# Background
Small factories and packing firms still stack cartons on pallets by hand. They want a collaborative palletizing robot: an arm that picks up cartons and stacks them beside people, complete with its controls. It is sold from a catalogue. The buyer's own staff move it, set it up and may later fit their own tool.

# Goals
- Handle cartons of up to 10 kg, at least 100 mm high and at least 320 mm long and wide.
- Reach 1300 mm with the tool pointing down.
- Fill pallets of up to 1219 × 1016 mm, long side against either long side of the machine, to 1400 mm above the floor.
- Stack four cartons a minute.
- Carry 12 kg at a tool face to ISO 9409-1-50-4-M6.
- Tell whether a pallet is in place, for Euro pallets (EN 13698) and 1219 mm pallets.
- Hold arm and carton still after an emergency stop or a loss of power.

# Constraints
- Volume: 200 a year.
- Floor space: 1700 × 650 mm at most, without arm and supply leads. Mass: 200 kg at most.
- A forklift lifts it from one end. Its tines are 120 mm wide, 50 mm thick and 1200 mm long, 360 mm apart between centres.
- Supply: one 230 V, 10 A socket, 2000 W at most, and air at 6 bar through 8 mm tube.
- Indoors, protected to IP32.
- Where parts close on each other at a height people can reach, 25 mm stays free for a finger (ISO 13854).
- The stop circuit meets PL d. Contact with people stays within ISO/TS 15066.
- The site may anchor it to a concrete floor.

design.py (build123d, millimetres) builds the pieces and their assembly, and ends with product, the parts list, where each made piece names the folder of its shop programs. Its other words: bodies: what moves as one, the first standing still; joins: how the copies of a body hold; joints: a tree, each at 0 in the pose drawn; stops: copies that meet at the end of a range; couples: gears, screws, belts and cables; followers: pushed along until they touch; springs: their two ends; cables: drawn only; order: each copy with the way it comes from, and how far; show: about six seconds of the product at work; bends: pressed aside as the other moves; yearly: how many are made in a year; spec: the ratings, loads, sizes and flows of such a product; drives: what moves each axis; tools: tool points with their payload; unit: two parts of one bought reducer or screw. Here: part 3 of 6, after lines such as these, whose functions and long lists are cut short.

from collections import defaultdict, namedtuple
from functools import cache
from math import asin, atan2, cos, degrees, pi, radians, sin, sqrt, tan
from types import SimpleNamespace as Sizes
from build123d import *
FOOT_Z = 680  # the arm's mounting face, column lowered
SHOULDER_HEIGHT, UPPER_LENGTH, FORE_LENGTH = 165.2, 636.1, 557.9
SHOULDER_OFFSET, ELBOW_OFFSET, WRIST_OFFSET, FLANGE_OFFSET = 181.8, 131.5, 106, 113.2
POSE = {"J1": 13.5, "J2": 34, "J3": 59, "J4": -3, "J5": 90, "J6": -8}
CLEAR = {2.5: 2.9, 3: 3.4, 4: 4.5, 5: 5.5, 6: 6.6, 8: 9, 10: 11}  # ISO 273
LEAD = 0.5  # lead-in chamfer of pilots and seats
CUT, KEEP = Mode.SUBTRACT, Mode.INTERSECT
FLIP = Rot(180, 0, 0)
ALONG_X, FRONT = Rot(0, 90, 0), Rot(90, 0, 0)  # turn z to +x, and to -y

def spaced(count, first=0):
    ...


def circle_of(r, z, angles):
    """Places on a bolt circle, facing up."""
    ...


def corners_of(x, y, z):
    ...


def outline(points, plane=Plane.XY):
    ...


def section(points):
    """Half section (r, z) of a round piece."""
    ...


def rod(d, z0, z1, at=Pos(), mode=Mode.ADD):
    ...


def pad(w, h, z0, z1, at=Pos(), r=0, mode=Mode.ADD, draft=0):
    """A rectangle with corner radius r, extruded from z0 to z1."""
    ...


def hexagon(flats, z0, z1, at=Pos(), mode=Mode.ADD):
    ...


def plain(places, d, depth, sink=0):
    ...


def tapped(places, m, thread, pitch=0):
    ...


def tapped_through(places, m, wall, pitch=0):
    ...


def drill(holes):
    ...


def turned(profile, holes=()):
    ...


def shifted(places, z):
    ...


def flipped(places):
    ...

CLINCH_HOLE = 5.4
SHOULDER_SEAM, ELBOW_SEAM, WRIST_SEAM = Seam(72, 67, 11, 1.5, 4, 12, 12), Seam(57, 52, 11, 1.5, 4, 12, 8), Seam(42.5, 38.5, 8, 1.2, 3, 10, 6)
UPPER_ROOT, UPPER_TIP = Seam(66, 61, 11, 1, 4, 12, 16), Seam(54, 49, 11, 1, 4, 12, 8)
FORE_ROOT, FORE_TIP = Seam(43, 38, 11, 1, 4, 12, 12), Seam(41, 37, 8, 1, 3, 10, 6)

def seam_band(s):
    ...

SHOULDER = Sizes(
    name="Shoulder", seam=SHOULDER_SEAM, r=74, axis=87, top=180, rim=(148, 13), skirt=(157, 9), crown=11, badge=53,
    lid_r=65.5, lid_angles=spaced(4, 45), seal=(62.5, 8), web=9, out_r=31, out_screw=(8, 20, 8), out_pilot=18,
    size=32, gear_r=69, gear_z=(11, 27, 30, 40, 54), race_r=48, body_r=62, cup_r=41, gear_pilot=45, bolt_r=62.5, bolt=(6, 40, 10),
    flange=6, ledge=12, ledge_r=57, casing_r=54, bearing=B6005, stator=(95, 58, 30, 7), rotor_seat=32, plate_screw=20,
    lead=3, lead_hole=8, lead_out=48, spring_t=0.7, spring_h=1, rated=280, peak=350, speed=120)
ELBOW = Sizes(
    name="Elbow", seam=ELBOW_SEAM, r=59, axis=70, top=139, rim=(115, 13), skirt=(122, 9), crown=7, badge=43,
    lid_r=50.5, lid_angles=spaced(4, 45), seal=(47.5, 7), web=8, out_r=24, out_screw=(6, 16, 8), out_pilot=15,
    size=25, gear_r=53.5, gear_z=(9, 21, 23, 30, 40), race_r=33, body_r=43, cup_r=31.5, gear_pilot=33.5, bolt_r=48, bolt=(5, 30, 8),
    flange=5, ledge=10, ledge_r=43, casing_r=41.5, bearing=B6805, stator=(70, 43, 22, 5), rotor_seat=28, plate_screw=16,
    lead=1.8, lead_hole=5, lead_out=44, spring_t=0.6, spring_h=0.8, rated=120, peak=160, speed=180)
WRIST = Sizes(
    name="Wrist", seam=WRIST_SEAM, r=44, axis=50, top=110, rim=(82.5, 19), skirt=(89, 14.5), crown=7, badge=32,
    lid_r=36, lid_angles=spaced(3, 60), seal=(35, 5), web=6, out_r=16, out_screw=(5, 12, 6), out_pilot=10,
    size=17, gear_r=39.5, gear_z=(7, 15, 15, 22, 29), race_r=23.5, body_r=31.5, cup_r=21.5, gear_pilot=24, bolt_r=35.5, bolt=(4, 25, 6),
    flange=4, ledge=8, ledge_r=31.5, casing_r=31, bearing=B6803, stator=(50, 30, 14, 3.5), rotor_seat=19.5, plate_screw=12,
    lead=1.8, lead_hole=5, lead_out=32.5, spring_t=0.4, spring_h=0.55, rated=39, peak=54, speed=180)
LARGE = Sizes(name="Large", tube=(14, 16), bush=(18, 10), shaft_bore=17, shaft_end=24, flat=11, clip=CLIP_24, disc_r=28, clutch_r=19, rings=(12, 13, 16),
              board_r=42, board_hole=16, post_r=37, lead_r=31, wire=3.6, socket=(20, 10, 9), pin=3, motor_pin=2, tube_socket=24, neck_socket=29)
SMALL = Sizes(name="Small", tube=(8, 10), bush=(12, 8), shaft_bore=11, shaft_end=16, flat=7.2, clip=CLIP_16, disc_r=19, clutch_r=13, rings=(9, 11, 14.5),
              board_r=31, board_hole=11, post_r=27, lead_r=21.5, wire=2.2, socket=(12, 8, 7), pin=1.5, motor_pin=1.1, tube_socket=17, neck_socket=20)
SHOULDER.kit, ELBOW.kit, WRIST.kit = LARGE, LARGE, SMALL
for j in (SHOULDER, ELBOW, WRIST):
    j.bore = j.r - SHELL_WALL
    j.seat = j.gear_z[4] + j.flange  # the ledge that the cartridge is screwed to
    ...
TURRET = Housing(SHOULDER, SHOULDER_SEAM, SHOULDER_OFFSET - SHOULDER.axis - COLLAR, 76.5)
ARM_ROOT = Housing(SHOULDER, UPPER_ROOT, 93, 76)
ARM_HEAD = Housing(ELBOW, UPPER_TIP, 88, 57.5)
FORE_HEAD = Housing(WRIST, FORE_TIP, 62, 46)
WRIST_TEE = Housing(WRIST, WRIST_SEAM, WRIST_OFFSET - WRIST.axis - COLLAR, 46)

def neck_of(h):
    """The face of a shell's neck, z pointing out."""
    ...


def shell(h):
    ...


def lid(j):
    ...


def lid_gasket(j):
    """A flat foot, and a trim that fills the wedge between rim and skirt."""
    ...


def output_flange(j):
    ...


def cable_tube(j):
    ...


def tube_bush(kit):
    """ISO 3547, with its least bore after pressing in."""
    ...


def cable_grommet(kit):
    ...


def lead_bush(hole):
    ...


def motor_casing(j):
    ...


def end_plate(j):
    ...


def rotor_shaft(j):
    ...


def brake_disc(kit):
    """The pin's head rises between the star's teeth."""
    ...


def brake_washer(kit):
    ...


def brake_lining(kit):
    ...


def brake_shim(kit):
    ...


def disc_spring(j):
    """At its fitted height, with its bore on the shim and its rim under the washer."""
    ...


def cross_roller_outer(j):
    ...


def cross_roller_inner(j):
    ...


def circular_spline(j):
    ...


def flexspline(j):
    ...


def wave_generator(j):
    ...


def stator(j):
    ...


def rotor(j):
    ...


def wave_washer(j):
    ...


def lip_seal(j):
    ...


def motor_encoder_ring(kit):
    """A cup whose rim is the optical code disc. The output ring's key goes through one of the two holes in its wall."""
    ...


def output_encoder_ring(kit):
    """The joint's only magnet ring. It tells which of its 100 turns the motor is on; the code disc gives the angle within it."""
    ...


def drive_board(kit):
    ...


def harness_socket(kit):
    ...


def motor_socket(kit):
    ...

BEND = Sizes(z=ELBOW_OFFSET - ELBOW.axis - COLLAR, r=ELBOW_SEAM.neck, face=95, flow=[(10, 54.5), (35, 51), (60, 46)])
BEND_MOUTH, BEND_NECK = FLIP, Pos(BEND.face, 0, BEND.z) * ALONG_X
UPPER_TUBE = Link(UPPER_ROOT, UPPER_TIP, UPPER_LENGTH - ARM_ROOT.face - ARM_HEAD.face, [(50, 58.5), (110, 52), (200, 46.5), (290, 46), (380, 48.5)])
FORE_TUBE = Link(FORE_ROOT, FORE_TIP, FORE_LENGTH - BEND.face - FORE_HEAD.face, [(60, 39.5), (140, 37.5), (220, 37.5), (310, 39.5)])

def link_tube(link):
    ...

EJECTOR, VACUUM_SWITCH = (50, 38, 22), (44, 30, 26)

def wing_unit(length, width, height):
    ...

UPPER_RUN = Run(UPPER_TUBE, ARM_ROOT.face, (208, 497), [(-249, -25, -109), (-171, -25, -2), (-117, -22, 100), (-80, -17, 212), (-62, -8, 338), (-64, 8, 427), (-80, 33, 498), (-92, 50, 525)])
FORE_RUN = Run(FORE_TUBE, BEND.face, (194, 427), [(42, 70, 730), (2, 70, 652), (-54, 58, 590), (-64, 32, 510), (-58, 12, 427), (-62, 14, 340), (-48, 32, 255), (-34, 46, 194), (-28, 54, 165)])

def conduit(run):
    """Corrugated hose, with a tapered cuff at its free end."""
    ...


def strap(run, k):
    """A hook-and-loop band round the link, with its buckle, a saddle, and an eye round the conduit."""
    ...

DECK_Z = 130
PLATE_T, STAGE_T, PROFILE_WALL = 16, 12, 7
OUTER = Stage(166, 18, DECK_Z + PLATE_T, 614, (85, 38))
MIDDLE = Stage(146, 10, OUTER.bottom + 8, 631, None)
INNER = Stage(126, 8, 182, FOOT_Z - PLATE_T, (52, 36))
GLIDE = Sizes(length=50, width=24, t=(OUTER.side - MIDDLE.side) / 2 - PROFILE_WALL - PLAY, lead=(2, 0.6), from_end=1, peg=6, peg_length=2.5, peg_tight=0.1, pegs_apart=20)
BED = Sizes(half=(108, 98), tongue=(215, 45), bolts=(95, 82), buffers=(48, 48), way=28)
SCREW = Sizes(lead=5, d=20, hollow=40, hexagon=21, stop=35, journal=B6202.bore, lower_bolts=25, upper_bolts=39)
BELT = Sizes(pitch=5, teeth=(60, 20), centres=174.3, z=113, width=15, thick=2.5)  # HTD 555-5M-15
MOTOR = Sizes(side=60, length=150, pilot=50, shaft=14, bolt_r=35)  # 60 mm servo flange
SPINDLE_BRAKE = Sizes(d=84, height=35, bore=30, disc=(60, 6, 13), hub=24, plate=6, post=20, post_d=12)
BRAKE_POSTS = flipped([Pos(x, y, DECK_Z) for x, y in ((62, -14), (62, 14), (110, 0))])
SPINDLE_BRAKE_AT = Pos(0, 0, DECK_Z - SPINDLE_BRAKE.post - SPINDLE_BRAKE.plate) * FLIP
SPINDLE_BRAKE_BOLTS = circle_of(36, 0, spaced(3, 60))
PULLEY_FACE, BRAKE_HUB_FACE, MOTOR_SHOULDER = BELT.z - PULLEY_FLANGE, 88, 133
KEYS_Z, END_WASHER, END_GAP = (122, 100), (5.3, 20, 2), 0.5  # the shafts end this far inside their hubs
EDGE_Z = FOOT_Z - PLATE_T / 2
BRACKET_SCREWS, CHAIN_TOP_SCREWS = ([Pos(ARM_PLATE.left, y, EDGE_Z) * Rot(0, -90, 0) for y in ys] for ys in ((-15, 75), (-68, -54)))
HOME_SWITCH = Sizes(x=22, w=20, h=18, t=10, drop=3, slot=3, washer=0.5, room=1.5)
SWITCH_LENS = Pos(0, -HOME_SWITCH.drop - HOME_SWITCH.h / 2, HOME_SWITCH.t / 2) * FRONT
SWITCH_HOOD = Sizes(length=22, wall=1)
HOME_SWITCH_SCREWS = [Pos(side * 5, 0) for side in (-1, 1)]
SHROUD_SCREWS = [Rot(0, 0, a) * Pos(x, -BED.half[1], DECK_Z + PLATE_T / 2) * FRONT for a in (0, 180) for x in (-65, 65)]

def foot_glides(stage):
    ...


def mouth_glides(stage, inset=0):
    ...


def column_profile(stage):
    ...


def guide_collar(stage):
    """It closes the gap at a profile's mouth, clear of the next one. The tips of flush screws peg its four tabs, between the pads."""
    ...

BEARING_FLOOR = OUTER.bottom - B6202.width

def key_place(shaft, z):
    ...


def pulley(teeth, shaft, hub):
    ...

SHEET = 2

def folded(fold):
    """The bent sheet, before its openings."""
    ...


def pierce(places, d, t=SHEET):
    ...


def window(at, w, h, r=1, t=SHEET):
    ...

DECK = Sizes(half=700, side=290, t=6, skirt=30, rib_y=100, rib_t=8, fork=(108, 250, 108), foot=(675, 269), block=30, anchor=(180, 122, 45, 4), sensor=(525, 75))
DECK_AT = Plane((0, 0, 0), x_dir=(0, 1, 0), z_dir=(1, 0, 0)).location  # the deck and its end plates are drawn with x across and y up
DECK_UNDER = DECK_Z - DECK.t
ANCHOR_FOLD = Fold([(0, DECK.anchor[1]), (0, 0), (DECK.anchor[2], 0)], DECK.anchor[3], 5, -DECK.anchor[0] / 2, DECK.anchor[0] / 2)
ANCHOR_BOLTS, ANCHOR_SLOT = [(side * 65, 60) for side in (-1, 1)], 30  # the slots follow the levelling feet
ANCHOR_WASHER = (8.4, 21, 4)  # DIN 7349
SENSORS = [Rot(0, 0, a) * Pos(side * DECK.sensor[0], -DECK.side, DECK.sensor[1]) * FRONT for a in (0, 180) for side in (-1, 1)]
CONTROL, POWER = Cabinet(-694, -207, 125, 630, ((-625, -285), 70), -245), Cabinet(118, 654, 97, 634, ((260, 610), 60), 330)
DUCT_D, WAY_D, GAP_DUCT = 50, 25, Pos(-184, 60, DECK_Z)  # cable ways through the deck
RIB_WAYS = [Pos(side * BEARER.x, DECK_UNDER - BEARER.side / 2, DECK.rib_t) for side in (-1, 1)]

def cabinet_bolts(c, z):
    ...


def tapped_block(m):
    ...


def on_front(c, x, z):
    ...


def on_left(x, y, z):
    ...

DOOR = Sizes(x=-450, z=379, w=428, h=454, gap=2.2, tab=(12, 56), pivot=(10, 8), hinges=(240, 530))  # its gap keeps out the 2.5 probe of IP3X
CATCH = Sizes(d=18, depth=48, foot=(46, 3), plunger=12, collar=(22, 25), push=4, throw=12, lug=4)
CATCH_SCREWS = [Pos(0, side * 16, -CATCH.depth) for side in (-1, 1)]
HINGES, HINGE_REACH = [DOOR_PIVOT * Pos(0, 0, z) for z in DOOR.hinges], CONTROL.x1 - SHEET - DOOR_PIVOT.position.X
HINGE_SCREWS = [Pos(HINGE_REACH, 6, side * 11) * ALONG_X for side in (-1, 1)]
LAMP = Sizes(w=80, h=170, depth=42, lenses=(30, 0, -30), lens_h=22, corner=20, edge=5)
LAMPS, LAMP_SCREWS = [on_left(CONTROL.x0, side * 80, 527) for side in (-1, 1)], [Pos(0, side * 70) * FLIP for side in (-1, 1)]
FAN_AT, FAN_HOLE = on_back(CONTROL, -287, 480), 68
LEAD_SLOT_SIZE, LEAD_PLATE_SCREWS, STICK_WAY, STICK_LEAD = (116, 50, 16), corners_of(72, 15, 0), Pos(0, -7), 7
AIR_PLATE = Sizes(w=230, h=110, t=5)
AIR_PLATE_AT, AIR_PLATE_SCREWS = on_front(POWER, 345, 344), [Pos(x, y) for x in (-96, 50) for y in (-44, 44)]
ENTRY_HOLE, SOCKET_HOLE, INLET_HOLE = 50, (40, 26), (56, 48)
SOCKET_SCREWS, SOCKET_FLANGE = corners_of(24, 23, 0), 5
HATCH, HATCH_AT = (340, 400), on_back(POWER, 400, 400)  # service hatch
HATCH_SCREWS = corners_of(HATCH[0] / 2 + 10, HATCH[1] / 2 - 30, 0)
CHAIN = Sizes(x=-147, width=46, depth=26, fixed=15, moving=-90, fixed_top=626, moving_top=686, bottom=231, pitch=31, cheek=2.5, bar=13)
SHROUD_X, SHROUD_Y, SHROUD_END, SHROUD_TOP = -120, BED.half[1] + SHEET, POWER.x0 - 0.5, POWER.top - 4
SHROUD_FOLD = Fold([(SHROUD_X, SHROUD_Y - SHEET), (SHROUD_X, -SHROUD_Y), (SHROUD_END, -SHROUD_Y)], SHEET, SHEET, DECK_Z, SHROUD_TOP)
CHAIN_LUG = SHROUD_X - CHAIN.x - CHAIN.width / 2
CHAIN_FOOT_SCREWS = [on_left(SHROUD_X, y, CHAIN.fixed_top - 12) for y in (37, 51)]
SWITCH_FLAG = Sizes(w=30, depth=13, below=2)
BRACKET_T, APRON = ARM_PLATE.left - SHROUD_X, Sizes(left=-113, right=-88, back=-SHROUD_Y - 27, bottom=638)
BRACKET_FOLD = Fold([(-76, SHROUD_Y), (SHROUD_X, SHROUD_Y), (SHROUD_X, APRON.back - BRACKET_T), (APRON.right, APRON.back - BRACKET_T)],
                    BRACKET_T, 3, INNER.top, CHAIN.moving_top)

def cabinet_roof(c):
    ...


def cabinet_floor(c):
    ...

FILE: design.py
def make_hatch_cover():
    with BuildPart() as cover:
        with BuildSketch():
            RectangleRounded(HATCH[0] + 40, HATCH[1] + 24, 6)
            with Locations((0, 140), (0, -150)), GridLocations(70, 8, 4, 6):
                SlotOverall(56, 2.2, mode=CUT)  # IP3X
        extrude(amount=SHEET)
        pierce(shifted(HATCH_SCREWS, SHEET), CLEAR[4])
    return cover.part


def make_shroud_front():
    with BuildPart() as shroud:
        folded(SHROUD_FOLD)
        pierce(shifted(SHROUD_SCREWS[:2], SHEET), CLEAR[4])
        pierce(CHAIN_FOOT_SCREWS, CLINCH_HOLE)
    return shroud.part


def make_shroud_back():
    with BuildPart() as shroud:
        pad(SHROUD_END - SHROUD_X, SHROUD_TOP - DECK_Z, 0, SHEET, Pos((SHROUD_END + SHROUD_X) / 2, (SHROUD_TOP + DECK_Z) / 2))
        pierce([Pos(at.position.X, at.position.Z, SHEET) for at in SHROUD_SCREWS[2:]], CLEAR[4])
    return shroud.part


def make_chain_bracket():
    with BuildPart() as bracket:
        folded(BRACKET_FOLD)
        pad(APRON.right - APRON.left, EDGE_Z - APRON.bottom, 0, BRACKET_T, Pos((APRON.left + APRON.right) / 2, APRON.back, (EDGE_Z + APRON.bottom) / 2) * FRONT, 3)
        pierce(shifted(BRACKET_SCREWS + CHAIN_TOP_SCREWS, BRACKET_FOLD.t), CLEAR[4], BRACKET_FOLD.t)
    return bracket.part


def chain_links(edges, inset=0):
    """Two cheeks along a line, with a pair of cross bars and a gap for each link."""
    c, line, side = CHAIN, Wire(edges), Plane.YZ.offset(CHAIN.x).location
    width, depth = c.width - 2 * inset, c.depth - 2 * inset
    with BuildSketch() as cheek:
        trace(edges, depth)
    for x in (-width / 2, width / 2 - c.cheek):
        extrude(side * Pos(0, 0, x) * cheek.sketch, c.cheek, dir=(1, 0, 0))
    stations = [(c.bar / 2 + k * c.pitch) / line.length for k in range(int((line.length - c.bar) / c.pitch) + 1)]
    links = [side * Plane(line @ t, x_dir=line % t, z_dir=(0, 0, 1)).location for t in stations]
    with Locations(*(at * Pos(0, way * (depth - c.cheek - 0.5) / 2) for at in links for way in (-1, 1))):
        Box(c.bar, c.cheek - 0.5, width - c.cheek)
    with Locations(*(at * Pos(c.pitch / 2, way * depth / 2) for at in links[1:-1] for way in (-1, 1))):
        Box(2, depth * 0.6, width, mode=CUT)


def chain_lug(screws, y):
    pad(56, 18, 0, CHAIN_LUG, on_left(SHROUD_X, y + 16, screws[0].position.Z))
    pierce(shifted(screws, CHAIN_LUG), CLEAR[4], CHAIN_LUG)


def make_chain_fixed_run():
    """From the shroud down and round the loop."""
    c = CHAIN
    down, up = Vector(c.fixed, c.bottom), Vector(c.moving, c.bottom)
    with BuildPart() as chain:
        chain_links([Edge.make_line((c.fixed, c.fixed_top), down), Edge.make_tangent_arc(down, (0, -1), up)])
        chain_links([Edge.make_line((c.moving, c.moving_top), up)], c.cheek + 0.2)
        for side in (-1, 1):
            pad(2 * c.cheek, c.depth / 2, c.bottom - 4, c.bottom, Pos(c.x + side * (c.width / 2 - c.cheek - 0.2), c.moving))
        chain_lug(CHAIN_FOOT_SCREWS, c.fixed)
    return chain.part


def make_chain_moving_run():
    with BuildPart() as chain:
        chain_links([Edge.make_line((CHAIN.moving, CHAIN.moving_top), (CHAIN.moving, CHAIN.bottom + 0.5))])
        chain_lug(shifted(CHAIN_TOP_SCREWS, BRACKET_FOLD.t), CHAIN.moving)
    return chain.part


# ---------------------------------------------------------------- bought fittings of the cabinets; z = 0 is the face that they sit on
HINGE_THREADS = tapped(HINGE_SCREWS, 5, 6)


def make_hinge_frame_leaf():
    x = HINGE_REACH
    with BuildPart() as leaf:
        extrude(outline([(-2, 14), (x - 6, 14), (x - 6, 0), (x, 0), (x, 18), (-2, 18)], Plane.XY.offset(-20)), 40, dir=(0, 0, 1))
        for z0, z1 in ((-20, -10.1), (10.1, 20)):
            rod(10, z0, z1)
            pad(4, 16, z0, z1, Pos(0, 8))
        rod(5, -20, 20)
        drill(HINGE_THREADS)
    return leaf.part


def make_hinge_door_leaf():
    with BuildPart() as leaf:
        rod(10, -10, 10)
        pad(28, 4, -10, 10, Pos(-13, SHEET - DOOR.pivot[1] + 2))
        rod(5.1, -10, 10, mode=CUT)
    return leaf.part


def make_home_switch():
    s = HOME_SWITCH
    with BuildPart() as switch:
        pad(s.w, s.h, 0, s.t, Pos(0, -s.drop), 0.5)
        rod(5, -0.5, 0, SWITCH_LENS, CUT)
        for at in shifted(HOME_SWITCH_SCREWS, s.t):
            window(at, CLEAR[3], CLEAR[3] + s.slot, 1.6, s.t)
    return switch.part


def make_switch_hood():
    s, wall = HOME_SWITCH, SWITCH_HOOD.wall
    with BuildPart() as hood:
        pad(s.w, s.t, 0, SWITCH_HOOD.length, r=2 * wall)
        pad(s.w - 2 * wall, s.t - 2 * wall, 0, SWITCH_HOOD.length, r=wall, mode=CUT)
    return hood.part


def make_switch_flag():
    with BuildPart() as flag:
        pad(SWITCH_FLAG.w, SWITCH_FLAG.depth, 0, SHEET, r=1)
    return flag.part


PLUG_D = 28  # the plugs of air, conveyor signals and mains lie on the floor
AIR_COUPLING_AT, LINE_PLUG_AT, MAINS_PLUG_AT = (Pos(860, y, PLUG_D / 2) * ALONG_X for y in (-80, -215, -275))


def plug(length):
    with BuildPart() as part:
        revolve(section([(0, 0), (7, 0), (9, 15), (0, 15)]))
        pad(PLUG_D, PLUG_D, 15, length, r=8)
    return part.part


def make_door_catch():
    c, (length, t), (near, far) = CATCH, CATCH.foot, CATCH.collar
    with BuildPart() as catch:
        rod(c.d, -c.depth, -c.push)
        pad(c.d, length, -c.depth, t - c.depth, r=4)
        rod(c.plunger + 0.1, -near, 0, mode=CUT)
        rod(c.plunger + 2.1, -far - c.push, c.throw - near, mode=CUT)
        pierce(shifted(CATCH_SCREWS, t), CLEAR[4], t)
    return catch.part


def make_catch_plunger():
    """Drawn latched."""
    near, far = CATCH.collar
    with BuildPart() as plunger:
        rod(CATCH.plunger, -near, 0)
        rod(CATCH.plunger + 2, -far, -near)
    return plunger.part


LAMP_THREADS = tapped(LAMP_SCREWS, 4, 9)


def lamp_slice(y0, y1, start=0, mode=Mode.ADD):
    with BuildSketch() as shape:
        with Locations((0, start)):
            Rectangle(LAMP.w, LAMP.depth - start, align=(Align.CENTER, Align.MIN))
        fillet(shape.vertices().group_by(Axis.Y)[-1], LAMP.corner)
    extrude(Pos(0, y1) * FRONT * shape.sketch, y1 - y0, mode=mode)


def make_lamp_body():
    with BuildPart() as lamp:
        lamp_slice(-LAMP.h / 2, LAMP.h / 2)
        ends = lamp.faces().filter_by(Axis.Y).edges()
        fillet(ends.filter_by_position(Axis.Z, 1, LAMP.depth), LAMP.edge)
        for y in LAMP.lenses:
            lamp_slice(y - LAMP.lens_h / 2, y + LAMP.lens_h / 2, 12, CUT)
        drill(LAMP_THREADS)
    return lamp.part


def make_lamp_lens():
    with BuildPart() as lens:
        lamp_slice(-LAMP.lens_h / 2, LAMP.lens_h / 2, 12)
        with Locations((0, 0, LAMP.depth)), GridLocations(8, 0, 5, 1):
            Box(2, LAMP.lens_h, 2, mode=CUT)
        for side in (-1, 1):
            with Locations(*(Pos(side * (LAMP.w / 2 - LAMP.corner), 0, LAMP.depth - LAMP.corner) * Rot(0, side * a, 0) * Pos(0, 0, LAMP.corner) for a in range(12, 90, 23))):
                Box(2, LAMP.lens_h, 2, mode=CUT)
    return lens.part


def snap_body(w, h, depth):
    """What passes through a panel's cut-out, with a barb at two sides."""
    pad(w - 0.2, h - 0.2, -depth, 0, r=1.5)
    pad(w + 1, h / 3, -SHEET - 2, -SHEET - 0.05)


def make_filter_fan():
    with BuildPart() as fan:
        pad(FAN_HOLE + 12, FAN_HOLE + 12, 0, 5, r=4)
        with Locations((0, 0, 5)), GridLocations(0, 8, 1, 8):
            Box(FAN_HOLE - 4, 4, 6, mode=CUT)
        snap_body(FAN_HOLE, FAN_HOLE, 26)
    return fan.part


def grommet_profile(hole, flange, height):
    return [(0, -SHEET - 2), (hole / 2, -SHEET - 2), (hole / 2 + 0.6, -SHEET), (hole / 2, -SHEET), (hole / 2, 0), (flange / 2, 0), (flange / 2, height, 1.5), (0, height)]


def open_grommet(hole, t):
    r = hole / 2
    return turned([(r - 1.5, -t - 2), (r, -t - 2), (r + 0.8, -t), (r, -t), (r, 0), (r + 3, 0), (r + 3, 2, 1), (r - 1.5, 2, 1)])


def make_slot_edging():
    w, h, r = LEAD_SLOT_SIZE
    with BuildPart() as edging:
        for grow, z0, z1 in ((3, 0, 1), (0, -SHEET, 0), (0.8, -SHEET - 1.5, -SHEET)):
            pad(w + 2 * grow, h + 2 * grow, z0, z1, r=r + grow)
        pad(w - 3, h - 3, -SHEET - 1.5, 1, r=r - 1.5, mode=CUT)
    return edging.part


LEAD_PLATE_THREADS = tapped(shifted(LEAD_PLATE_SCREWS, -SHEET), 4, 8)


def make_lead_plate():
    """It closes the slot from behind, and opens along its slit to take the cable."""
    (w, h, r), back = LEAD_SLOT_SIZE, -SHEET - 8
    with BuildPart() as plate:
        pad(w + 40, h + 10, back, -SHEET, r=4)
        pad(w + 2, h + 2, -SHEET - 1.5, -SHEET, r=r + 1, mode=CUT)
        rod(STICK_LEAD, back, 0, STICK_WAY, CUT)
        pad(0.2, h, back, 0, STICK_WAY * Pos(0, -h / 2), mode=CUT)
        drill(LEAD_PLATE_THREADS)
    return plate.part


def make_blind_grommet():
    return turned(grommet_profile(25, 32, 3))


ENTRY_WAYS, ENTRY_WAY = [Pos(0, 0, 8), *circle_of(17, 8, spaced(6, 30))], (9, 6)
ENTRY_PLUGS, ENTRY_LEAD = [ENTRY_WAYS[k] for k in (0, 2, 5, 6)], ENTRY_WAYS[3]


def make_cable_entry():
    """A membrane closes each way until a cable pierces it."""
    return turned(grommet_profile(ENTRY_HOLE, 66, 8), plain(ENTRY_WAYS, *ENTRY_WAY) + plain([ENTRY_LEAD], 3, 14))


def make_entry_plug():
    d, depth = ENTRY_WAY
    return turned([(0, -depth), (d / 2 + 0.1, -depth, LEAD), (d / 2 + 0.1, 1, LEAD), (0, 1)])


def make_cable_gland():
    with BuildPart() as gland:
        hexagon(20, 0, 4)
        revolve(section([(0, -8), (8, -8), (8, 4), (9.5, 4), (9.5, 16, 3), (0, 16)]))
        rod(10.2, -8, 16, mode=CUT)
    return gland.part


def make_io_connector():
    with BuildPart() as socket:
        pad(60, 58, 0, SOCKET_FLANGE, r=3)
        pad(SOCKET_HOLE[0] + 2, SOCKET_HOLE[1] + 4, SOCKET_FLANGE, 42, r=6)
        rod(22, 42, 58)
        pad(SOCKET_HOLE[0] - 0.6, SOCKET_HOLE[1] - 0.6, -18, 0, r=1.5)
        pierce(shifted(SOCKET_SCREWS, SOCKET_FLANGE), CLEAR[4], SOCKET_FLANGE)
    return socket.part


def make_mains_inlet():
    with BuildPart() as inlet:
        pad(INLET_HOLE[0] + 12, INLET_HOLE[1] + 10, 0, 4, r=2)
        pad(22, 12, 4, 9, Pos(0, 16), 1)
        pad(32, 22, 4, 40, Pos(0, -10), 4)
        snap_body(*INLET_HOLE, 40)
    return inlet.part


LUG_REACH, LUG_AXIS, LUG_T, WASHER_T = 16, 2.4, 0.8, 0.8


def lock_washer(m):
    """DIN 6797 A; its teeth lock the screw and cut through paint."""
    bore, outside = {4: (4.3, 8), 6: (6.4, 11)}[m]
    with BuildPart() as washer:
        rod(outside, 0, WASHER_T)
        rod(bore, 0, WASHER_T, mode=CUT)
        with PolarLocations(outside / 2, 8):
            Box(1.6, 0.8, 2, mode=CUT)
    return washer.part


def make_earth_lug():
    with BuildPart() as lug:
        rod(8, 0, LUG_T)
        pad(LUG_REACH, 4, 0, LUG_T, Pos(LUG_REACH / 2, 0))
        rod(4.4, 8, LUG_REACH, Pos(0, 0, LUG_AXIS) * ALONG_X)
        rod(4.3, 0, LUG_T, mode=CUT)
    return lug.part


CONTROL_BOX, MAGNET, STICK_MAGNETS = (320, 186, 380), (40, 5), [Pos(0, k * 48) for k in (-1, 0, 1)]


def make_control_box():
    length, width, height = CONTROL_BOX
    middle = Pos(sum(CONTROL.bolts[0]) / 2, 0)
    with BuildPart() as box:
        pad(length, width, 0, height, middle, 6)
        pad(length + 40, width - 20, 0, 3, middle, 4)
        pierce(cabinet_bolts(CONTROL, 3), CLEAR[6], 3)
        with Locations(middle * Pos(0, -width / 2, 110) * FRONT), GridLocations(130, 14, 2, 8):
            Box(100, 6, 6, mode=CUT)
    return box.part


def make_robot_stick():
    with BuildPart() as stick:
        pad(56, 150, 0, 28, r=14)
        with Locations((0, -25, 28)), GridLocations(22, 24, 2, 3):
            Cylinder(7, 3)
        for at in STICK_MAGNETS:
            rod(MAGNET[0] + 0.1, 0, MAGNET[1], at, CUT)
    return stick.part


def make_stick_magnet():
    return turned([(0, 0), (MAGNET[0] / 2, 0, 0.2), (MAGNET[0] / 2, MAGNET[1], 0.2), (0, MAGNET[1])])


def make_stop_button():
    return turned([(0, 28), (9, 28), (9, 38), (16, 38), (16, 48, 3), (0, 48)])


RAIL = Sizes(width=35, height=7.5, length=320)  # EN 60715
RAIL_AT = on_front(POWER, 400, 510) * Pos(0, 0, -SHEET) * Rot(0, 180, 0)
# Units on the rail: x in the product, width, height, depth
RAIL_UNITS = {"Lift drive": (275, 50, 150, 135), "Contactor": (340, 45, 80, 90), "Safety controller": (405, 45, 100, 115), "Power supply": (470, 40, 100, 110),
              "Earth terminal": (501, 18, 70, 65), "Breaker": (530, 36, 85, 70)}


def make_mounting_rail():
    w, h = RAIL.width / 2, RAIL.height
    half = [(13.5, 0), (13.5, h - 1), (w, h - 1), (w, h), (12.5, h), (12.5, 1)]
    with BuildPart() as rail:
        extrude(outline([*half, *((-y, z) for y, z in reversed(half))], Plane.YZ), RAIL.length / 2, both=True)
    return rail.part


def rail_unit(name):
    _, width, height, depth = RAIL_UNITS[name]
    with BuildPart() as unit:
        pad(width, height, RAIL.height - 3, depth - 15)
        pad(width, height * 0.55, depth - 15, depth)
        pad(width, RAIL.width + 0.1, RAIL.height - 1.05, RAIL.height, mode=CUT)
        pad(width, RAIL.width - 1, 0, RAIL.height, mode=CUT)
    return unit.part


# ---------------------------------------------------------------- air unit; z = 0 is the air plate's face, y = 0 the line of its ports
AIR = Sizes(valve=-22, filter=19, manifold=98, switch=-58, port_z=27, module=(40, 56, 48))
SERVICE_SCREWS, MANIFOLD_SCREWS = [Pos(-1.5, side * 36) for side in (-1, 1)], [Pos(AIR.manifold - 32, side * 24) for side in (-1, 1)]
AIR_PLATE_HOLES = tapped_through(shifted(SERVICE_SCREWS + MANIFOLD_SCREWS, AIR_PLATE.t), 4, AIR_PLATE.t) + plain(shifted(AIR_PLATE_SCREWS, AIR_PLATE.t), CLEAR[4], AIR_PLATE.t + 1)
UNIONS = [Plane((x, CHAIN.moving, z), z_dir=(-1, 0, 2)).location for x, z in ((-166, 734), (-155, 744))]
VALVES = [Pos(AIR.manifold + x, 0, 24) for x in (-2, 22)]


def make_air_plate():
    with BuildPart() as plate:
        pad(AIR_PLATE.w, AIR_PLATE.h, 0, AIR_PLATE.t, r=4)
        drill(AIR_PLATE_HOLES)
    return plate.part


def make_service_unit():
    """Shut-off valve and filter-regulator on their wall bracket, with the filter's bowl."""
    w, h, depth = AIR.module
    with BuildPart() as unit:
        for x in (AIR.valve, AIR.filter):
            pad(w - 1, h, 4, depth, Pos(x, 0), 3)
        pad(14, 84, 0, 4, Pos(-1.5, 0), 3)
        rod(16, AIR.switch - 14, AIR.manifold - 38, Pos(0, 0, AIR.port_z) * ALONG_X)
        for side, top, bottom in ((24, 0, 2), (28, 2, 76)):
            pad(side, side, h / 2 + top, h / 2 + bottom, Pos(AIR.filter, 0, AIR.port_z) * FRONT, 5)
        pad(6, 46, AIR.port_z + 12, depth, Pos(AIR.filter - 3, -66), 2, CUT)
        pad(30, 30, depth, depth + 3, Pos(AIR.filter, 0), 2)
        pad(25, 25, depth + 2, depth + 3, Pos(AIR.filter, 0), 1, CUT)
        pad(16, 1.2, depth + 2, depth + 2.6, Pos(AIR.filter, 0) * Rot(0, 0, 20))  # the gauge's hand
        rod(3.5, depth + 2, depth + 2.8, Pos(AIR.filter, 0))
        for x in (AIR.switch - 12, AIR.filter + w / 2 + 2):
            hexagon(17, x, x + 5, Pos(0, 0, AIR.port_z) * ALONG_X)
        for x in (AIR.valve, AIR.filter):
            rod(6, depth - 2, depth, Pos(x + 13, 5 - h / 2), CUT)
            hexagon(2.5, depth - 4, depth, Pos(x + 13, 5 - h / 2), CUT)
        pierce(shifted(SERVICE_SCREWS, 4), CLEAR[4], 4)
    return unit.part


def make_bowl_latch():
    with BuildPart() as latch:
        pad(8, 18, 0, 3, r=1)
    return latch.part


def make_regulator_knob():
    return turned([(0, 0), (12, 0), (12, 9), (15, 9), (15, 46, 1.5), (0, 46)])


def knob(d, height):
    return turned([(0, 0), (d / 2, 0), (d / 2, height, 1.5), (0, height)])


def make_valve_handle():
    with BuildPart() as handle:
        pad(38, 22, 0, 8, r=8)
    return handle.part


def make_silencer():
    return turned([(0, 0), (7, 0), (7, 5), (9, 8), (9, 28, 2), (0, 28)])


def make_pressure_switch():
    with BuildPart() as switch:
        pad(30, 30, 34, 70, Pos(0, 47), 2)
        pad(14, 24, 20, 34, Pos(0, 44), 2)
        rod(12, -32, -8, Pos(0, 0, AIR.port_z) * FRONT)
        pad(22, 13, 69, 70, Pos(0, 52), mode=CUT)
        with Locations((0, 38, 70)), GridLocations(8, 0, 3, 1):
            Cylinder(2.5, 2)
    return switch.part


def make_valve_manifold():
    with BuildPart() as manifold:
        pad(76, 62, 0, 8, Pos(AIR.manifold, 0), 2)
        pad(62, 62, 8, 24, Pos(AIR.manifold + 7, 0), 2)
        pad(20, 22, 8, 38, Pos(AIR.manifold - 28, 0), 2)
        pierce(shifted(MANIFOLD_SCREWS, 8), CLEAR[4], 8)
    return manifold.part


def make_valve_body():
    with BuildPart() as valve:
        pad(22, 58, 0, 26, r=1.5)
        with Locations((0, 0, 26)), GridLocations(0, 18, 1, 3):
            Cylinder(3, 4, mode=CUT)
    return valve.part


def make_tube_union():
    return turned([(3, -20), (6.5, -20, 1), (6.5, -6), (5, -4), (5, 4), (6.5, 6), (6.5, 20, 1), (3, 20)])


def make_cable_tie():
    """Round the waists of both unions, in the first one's coordinates."""
    other, waist, band, width = (UNIONS[0].inverse() * UNIONS[1]).position, 10, 1.2, 3.6
    apart, at = Vector(other.X, other.Y).length, Plane(other / 2, x_dir=(other.X, other.Y, 0), z_dir=(0, 0, 1)).location
    with BuildPart() as tie:
        with BuildSketch() as shape:
            SlotCenterToCenter(apart, waist + 2 * band)
            with Locations((-(apart + waist) / 2, 0)):
                Rectangle(6, 5, align=(Align.MAX, Align.CENTER))
                Rectangle(20, band, align=(Align.MAX, Align.CENTER))
            SlotCenterToCenter(apart, waist, mode=CUT)
        extrude(at * shape.sketch, width / 2, both=True)
    return tie.part


def make_valve_coil():
    with BuildPart() as coil:
        pad(21, 16, 0, 25, Pos(0, 37))
        pad(22, 26, -2, 28, Pos(0, 58), 2)
        pad(16, 20, 28, 42, Pos(0, 58), 2)
        rod(5, 42, 43.5, Pos(0, 52))  # the plug's screw
        pad(5, 0.8, 42.7, 43.5, Pos(0, 52), mode=CUT)
    return coil.part


def make_coil_cap():
    with BuildPart() as cap:
        hexagon(9, 0, 2.5)
        rod(4, 2.5, 5)
    return cap.part


# ---------------------------------------------------------------- the pieces that come in several sizes
def make_turret_shell():
    return shell(TURRET)


def make_shoulder_shell():
    return shell(ARM_ROOT)


def make_elbow_shell():
    return shell(ARM_HEAD)


def make_forearm_shell():
    return shell(FORE_HEAD)


def make_wrist_shell():
    return shell(WRIST_TEE)


def make_upper_arm_tube():
    return link_tube(UPPER_TUBE)


def make_upper_arm_root_band():
    return seam_band(UPPER_ROOT)


def make_upper_arm_tip_band():
    return seam_band(UPPER_TIP)


def make_forearm_tube():
    return link_tube(FORE_TUBE)


def make_forearm_root_band():
    return seam_band(FORE_ROOT)


def make_forearm_tip_band():
    return seam_band(FORE_TIP)


def make_shoulder_lid():
    return lid(SHOULDER)


def make_shoulder_lid_gasket():
    return lid_gasket(SHOULDER)


def make_shoulder_band():
    return seam_band(SHOULDER_SEAM)


def make_shoulder_output_flange():
    return output_flange(SHOULDER)


def make_shoulder_cable_tube():
    return cable_tube(SHOULDER)


def make_shoulder_motor_casing():
    return motor_casing(SHOULDER)


def make_shoulder_end_plate():
    return end_plate(SHOULDER)


def make_shoulder_rotor_shaft():
    return rotor_shaft(SHOULDER)


def make_shoulder_cross_roller_outer_ring():
    return cross_roller_outer(SHOULDER)


def make_shoulder_cross_roller_inner_ring():
    return cross_roller_inner(SHOULDER)


def make_shoulder_circular_spline():
    return circular_spline(SHOULDER)


def make_shoulder_flexspline():
    return flexspline(SHOULDER)

def make_shoulder_wave_generator():
    return wave_generator(SHOULDER)


def make_shoulder_stator():
    return stator(SHOULDER)


def make_shoulder_rotor():
    return rotor(SHOULDER)


def make_shoulder_wave_washer():
    return wave_washer(SHOULDER)


def make_shoulder_disc_spring():
    return disc_spring(SHOULDER)


def make_shoulder_lip_seal():
    return lip_seal(SHOULDER)


def make_elbow_lid():
    return lid(ELBOW)


def make_elbow_lid_gasket():
    return lid_gasket(ELBOW)


def make_elbow_band():
    return seam_band(ELBOW_SEAM)


def make_elbow_output_flange():
    return output_flange(ELBOW)


def make_elbow_cable_tube():
    return cable_tube(ELBOW)


def make_elbow_motor_casing():
    return motor_casing(ELBOW)


def make_elbow_end_plate():
    return end_plate(ELBOW)


def make_elbow_rotor_shaft():
    return rotor_shaft(ELBOW)


def make_elbow_cross_roller_outer_ring():
    return cross_roller_outer(ELBOW)


def make_elbow_cross_roller_inner_ring():
    return cross_roller_inner(ELBOW)


def make_elbow_circular_spline():
    return circular_spline(ELBOW)


def make_elbow_flexspline():
    return flexspline(ELBOW)


def make_elbow_wave_generator():
    return wave_generator(ELBOW)


def make_elbow_stator():
    return stator(ELBOW)


def make_elbow_rotor():
    return rotor(ELBOW)


def make_elbow_wave_washer():
    return wave_washer(ELBOW)


def make_elbow_disc_spring():
    return disc_spring(ELBOW)


def make_elbow_lip_seal():
    return lip_seal(ELBOW)


def make_wrist_lid():
    return lid(WRIST)


def make_wrist_lid_gasket():
    return lid_gasket(WRIST)


def make_wrist_band():
    return seam_band(WRIST_SEAM)


def make_wrist_output_flange():
    return output_flange(WRIST)


def make_wrist_cable_tube():
    return cable_tube(WRIST)


def make_wrist_motor_casing():
    return motor_casing(WRIST)


def make_wrist_end_plate():
    return end_plate(WRIST)


def make_wrist_rotor_shaft():
    return rotor_shaft(WRIST)


def make_wrist_cross_roller_outer_ring():
    return cross_roller_outer(WRIST)


def make_wrist_cross_roller_inner_ring():
    return cross_roller_inner(WRIST)


def make_wrist_circular_spline():
    return circular_spline(WRIST)


def make_wrist_flexspline():
    return flexspline(WRIST)


def make_wrist_wave_generator():
    return wave_generator(WRIST)


def make_wrist_stator():
    return stator(WRIST)


def make_wrist_rotor():
    return rotor(WRIST)


def make_wrist_wave_washer():
    return wave_washer(WRIST)


def make_wrist_disc_spring():
    return disc_spring(WRIST)


def make_wrist_lip_seal():
    return lip_seal(WRIST)


def make_large_brake_disc():
    return brake_disc(LARGE)


def make_large_brake_washer():
    return brake_washer(LARGE)


def make_large_brake_lining():
    return brake_lining(LARGE)


def make_large_brake_shim():
    return brake_shim(LARGE)


def make_large_tube_bush():
    return tube_bush(LARGE)


def make_large_drive_board():
    return drive_board(LARGE)


def make_large_motor_encoder_ring():
    return motor_encoder_ring(LARGE)


def make_large_output_encoder_ring():
    return output_encoder_ring(LARGE)


def make_large_harness_socket():
    return harness_socket(LARGE)


def make_large_motor_socket():
    return motor_socket(LARGE)


def make_large_cable_grommet():
    return cable_grommet(LARGE)


def make_small_brake_disc():
    return brake_disc(SMALL)


def make_small_brake_washer():
    return brake_washer(SMALL)


def make_small_brake_lining():
    return brake_lining(SMALL)


def make_small_brake_shim():
    return brake_shim(SMALL)


def make_small_tube_bush():
    return tube_bush(SMALL)


def make_small_drive_board():
    return drive_board(SMALL)


def make_small_motor_encoder_ring():
    return motor_encoder_ring(SMALL)


def make_small_output_encoder_ring():
    return output_encoder_ring(SMALL)


def make_small_harness_socket():
    return harness_socket(SMALL)


def make_small_motor_socket():
    return motor_socket(SMALL)


def make_small_cable_grommet():
    return cable_grommet(SMALL)


def make_lead_bush_5():
    return lead_bush(WRIST.lead_hole)


def make_lead_bush_8():
    return lead_bush(SHOULDER.lead_hole)


def make_deck_grommet():
    return open_grommet(WAY_D, DECK.t)


def make_duct_grommet():
    return open_grommet(DUCT_D, DECK.t + SHEET)


def make_ejector():
    return wing_unit(*EJECTOR)


def make_vacuum_switch():
    return wing_unit(*VACUUM_SWITCH)


def make_upper_arm_conduit():
    return conduit(UPPER_RUN)


def make_upper_arm_root_strap():
    return strap(UPPER_RUN, 0)


def make_upper_arm_tip_strap():
    return strap(UPPER_RUN, 1)


def make_forearm_conduit():
    return conduit(FORE_RUN)


def make_forearm_root_strap():
    return strap(FORE_RUN, 0)


def make_forearm_tip_strap():
    return strap(FORE_RUN, 1)


def make_outer_profile():
    return column_profile(OUTER)


def make_middle_profile():
    return column_profile(MIDDLE)


def make_inner_profile():
    return column_profile(INNER)


def make_outer_guide():
    return guide_collar(OUTER)


def make_middle_guide():
    return guide_collar(MIDDLE)


def make_screw_pulley():
    return pulley(BELT.teeth[0], SCREW.journal, BEARING_FLOOR - BELT.z)


def make_motor_pulley():
    return pulley(BELT.teeth[1], MOTOR.shaft, MOTOR_SHOULDER - BELT.z)


def make_column_block():
    return tapped_block(10)


def make_foot_block():
    return tapped_block(12)


def make_control_roof():
    return cabinet_roof(CONTROL)


def make_control_floor():
    return cabinet_floor(CONTROL)


def make_power_roof():
    return cabinet_roof(POWER)


def make_power_floor():
    return cabinet_floor(POWER)


def make_lift_drive():
    return rail_unit("Lift drive")


def make_contactor():
    return rail_unit("Contactor")


def make_safety_controller():
    return rail_unit("Safety controller")


def make_power_supply():
    return rail_unit("Power supply")


def make_earth_terminal():
    return rail_unit("Earth terminal")


def make_breaker():
    return rail_unit("Breaker")


def make_valve_knob():
    return knob(32, 32)


def make_knob_lock():
    return knob(22, 7)


def make_drain_cock():
    return knob(13, 16)


def make_air_coupling():
    return plug(50)


def make_line_plug():
    return plug(60)


def make_mains_plug():
    return plug(55)


# ---------------------------------------------------------------- where the joints lie
def frame_at(link, origin, z, x):
    return link * Plane(origin, x_dir=x, z_dir=z).location


TURRET_AT = Pos(0, 0, FOOT_Z + SHOULDER_HEIGHT) * Rot(0, 0, POSE["J1"])
UPPER_AT = TURRET_AT * Pos(0, -SHOULDER_OFFSET) * Rot(0, POSE["J2"], 0)
FORE_AT = UPPER_AT * Pos(0, ELBOW_OFFSET, UPPER_LENGTH) * Rot(0, POSE["J3"], 0)
WRIST_AT = FORE_AT * Pos(0, -WRIST_OFFSET, FORE_LENGTH) * Rot(0, POSE["J4"], 0)
HAND_AT = WRIST_AT * Pos(0, 0, WRIST_OFFSET) * Rot(0, 0, POSE["J5"] - 90) * Rot(0, -90, 0)
TOOL_AT = HAND_AT * Pos(0, 0, -FLANGE_OFFSET) * Rot(0, 0, POSE["J6"])
DRUM = {"J1": frame_at(TURRET_AT, (0, 0, -SHOULDER.axis), (0, 0, 1), (0, -1, 0)),
        "J2": frame_at(UPPER_AT, (0, SHOULDER.axis, 0), (0, -1, 0), (0, 0, 1)),
        "J3": frame_at(UPPER_AT, (0, ELBOW.axis, UPPER_LENGTH), (0, -1, 0), (0, 0, -1)),
        "J4": frame_at(FORE_AT, (0, -WRIST.axis, FORE_LENGTH), (0, 1, 0), (0, 0, -1)),
        "J5": frame_at(WRIST_AT, (0, 0, WRIST.axis), (0, 0, -1), (0, 1, 0)),
        "J6": frame_at(HAND_AT, (0, 0, -WRIST.axis), (0, 0, 1), (-1, 0, 0))}
BEND_AT = frame_at(FORE_AT, (0, -BEND.z, 0), (0, 1, 0), (0, 0, 1))
UPPER_TUBE_AT, FORE_TUBE_AT = DRUM["J2"] * neck_of(ARM_ROOT), BEND_AT * BEND_NECK


# ---------------------------------------------------------------- putting it together
# Every screw of arm, column and gripper, and each set screw, goes in with medium thread locker.
PLACES, BODIES, JOINS = defaultdict(list), defaultdict(list), []
UP, DOWN = (0, 0, 1), (0, 0, -1)


def point(at, *p):
    return (at * Pos(*p)).position


def heading(at, way=UP):
    return point(at, way) - at.position


def listed(vector):
    return [round(v, 5) + 0.0 for v in vector]


def last(piece):
    return f"{piece}-{len(PLACES[piece])}"


class Bench:
    """A sub-assembly. It places copies in its own coordinates, on its body, and notes the order in which they come."""

    def __init__(self, name, body, at=Pos()):
        self.name, self.body, self.at, self.steps = name, body, at, []

    def copy(self, piece, at=Pos(), body=None, join=None):
        PLACES[piece].append(self.at * at)
        name = last(piece)
        BODIES[body or self.body].append(name)
        if join:
            JOINS.append([name, *join])
        return name

    def step(self, names, at=Pos(), way=UP, travel=40, then=()):
        """`then` lists the further moves of a way that leads out through a door."""
        way = heading(self.at * at, way)
        move = {"path": [listed(way * travel), *map(listed, then)]} if then else {"from": listed(way), "travel": travel}
        self.steps.append({"put": names, **(move if any("put" in s for s in self.steps) else {})})

    def put(self, piece, at=Pos(), way=UP, travel=40, **how):
        """One copy; it comes from `way`, in its own coordinates."""
        return self.each(piece, [at], way, travel, **how)[0]

    def each(self, piece, places, way=UP, travel=40, then=(), **how):
        sides = defaultdict(list)
        for at in places:
            sides[tuple(listed(heading(at, way)))].append(self.copy(piece, at, **how))
        for side, names in sides.items():
            self.step(names, way=side, travel=travel, then=then)
        return [name for names in sides.values() for name in names]

    def screws(self, kind, m, length, places, **how):
        return self.each(f"{kind} screw M{m}x{length}", places, travel=length + 25, **how)

    def wrap(self, piece, at, how="opened", **words):
        self.steps.append({"put": [name := self.copy(piece, at, **words)], "in_place": how})
        return name

    def bearing(self, b, at, turning, travel=100):
        rings = [self.copy(f"Bearing {b.code} inner ring", at, turning), self.copy(f"Bearing {b.code} outer ring", at)]
        self.step(rings, at, travel=travel)
        return rings

    def take(self, other, way=UP, travel=40):
        """A finished sub-assembly; it comes from `way`, in its own coordinates."""
        self.steps.append({"group": other.name, "steps": other.steps})
        self.step(["@" + other.name], self.at.inverse() * other.at, way, travel)


def clinched(piece, nuts):
    panel = Bench(piece.lower(), "frame")
    panel.each("Clinch nut M4", flipped(shifted(nuts, -SHEET)), join=(panel.put(piece), "press"))
    return panel


def build_deck(cell):
    deck = cell.put("Deck", DECK_AT)
    weld = dict(join=(deck, "weld"), travel=120)
    cell.each("Column block", corners_of(*BED.bolts, DECK_UNDER - DECK.block), DOWN, **weld)
    cell.each("Foot block", corners_of(*DECK.foot, DECK.skirt), DOWN, **weld)
    sides = [Rot(0, 0, a) * Pos(0, -DECK.rib_y) * FRONT for a in (0, 180)]
    ribs = cell.each("Deck rib", sides, (0, -1, 0), **weld)
    cell.each("Fork bearer", [side * at for side in sides for at in RIB_WAYS], (0, -1, 0), **weld)
    ends = [Rot(0, 0, a) * DECK_AT * Pos(0, 0, DECK.half - DECK.t) for a in (0, 180)]
    cell.each("Deck end", ends, **weld)
    for k, at in enumerate(corners_of(*DECK.foot, 0), 1):
        foot = Bench(f"foot {k}", "frame", at)
        foot.put("Levelling foot")
        foot.put("Lock nut M12", Pos(0, 0, DECK.skirt - 6), travel=60)
        cell.take(foot, DOWN, 60)
    cell.each("Anchor bracket", [Rot(0, 0, a) * Pos(DECK.half, 0) * FRONT for a in (0, 180)], (1, 0, 0))
    seats = [end * Pos(x, y, DECK.t + ANCHOR_FOLD.t) for end in ends for x, y in ANCHOR_BOLTS]
    cell.each("Anchor washer", seats)
    cell.screws("Cap", 8, 16, shifted(seats, ANCHOR_WASHER[2]))
    for rib, side in zip(ribs, sides):
        cell.each(f"Lead bush {SHOULDER.lead_hole}", [side * at for at in flipped(shifted(RIB_WAYS, -DECK.rib_t))], travel=20, then=[(0, 0, -120)], join=(rib, "press"))
    cell.each("Pallet sensor", SENSORS, DOWN, travel=20, then=[(0, 0, -120)])


def with_glides(piece, stage, body):
    tube = Bench(piece.lower(), body)
    press = (tube.put(piece), "press")
    if stage is not OUTER:
        tube.each("Glide", foot_glides(stage), join=press)
    if stage is not INNER:
        tube.each("Glide", flipped(mouth_glides(stage, PROFILE_WALL)), travel=GLIDE.peg_length + 1, then=[(0, 0, 80)], join=press)
    return tube


def fit_end_screw(column, x, z, body):
    column.put("End washer", Pos(x, 0, z) * FLIP, body=body)
    column.screws("Cap", 5, 12, shifted([Pos(x, 0, z) * FLIP], END_WASHER[2]), body=body)


def fit_spindle_brake(column):
    b, brake = SPINDLE_BRAKE, Bench("spindle brake", "frame", SPINDLE_BRAKE_AT)
    brake.put("Spindle brake plate", FLIP)
    brake.step([brake.copy("Spindle brake"), brake.copy("Spindle brake rotor", body="lower screw")])
    brake.screws("Cap", 4, 40, shifted(SPINDLE_BRAKE_BOLTS, b.height))
    column.put("Parallel key", key_place(SCREW.journal, KEYS_Z[1]), travel=10, body="lower screw")
    column.each("Brake post", BRAKE_POSTS)
    column.take(brake)
    column.screws("Cap", 6, 35, shifted(BRAKE_POSTS, b.post + b.plate))
    fit_end_screw(column, 0, BRAKE_HUB_FACE, "lower screw")
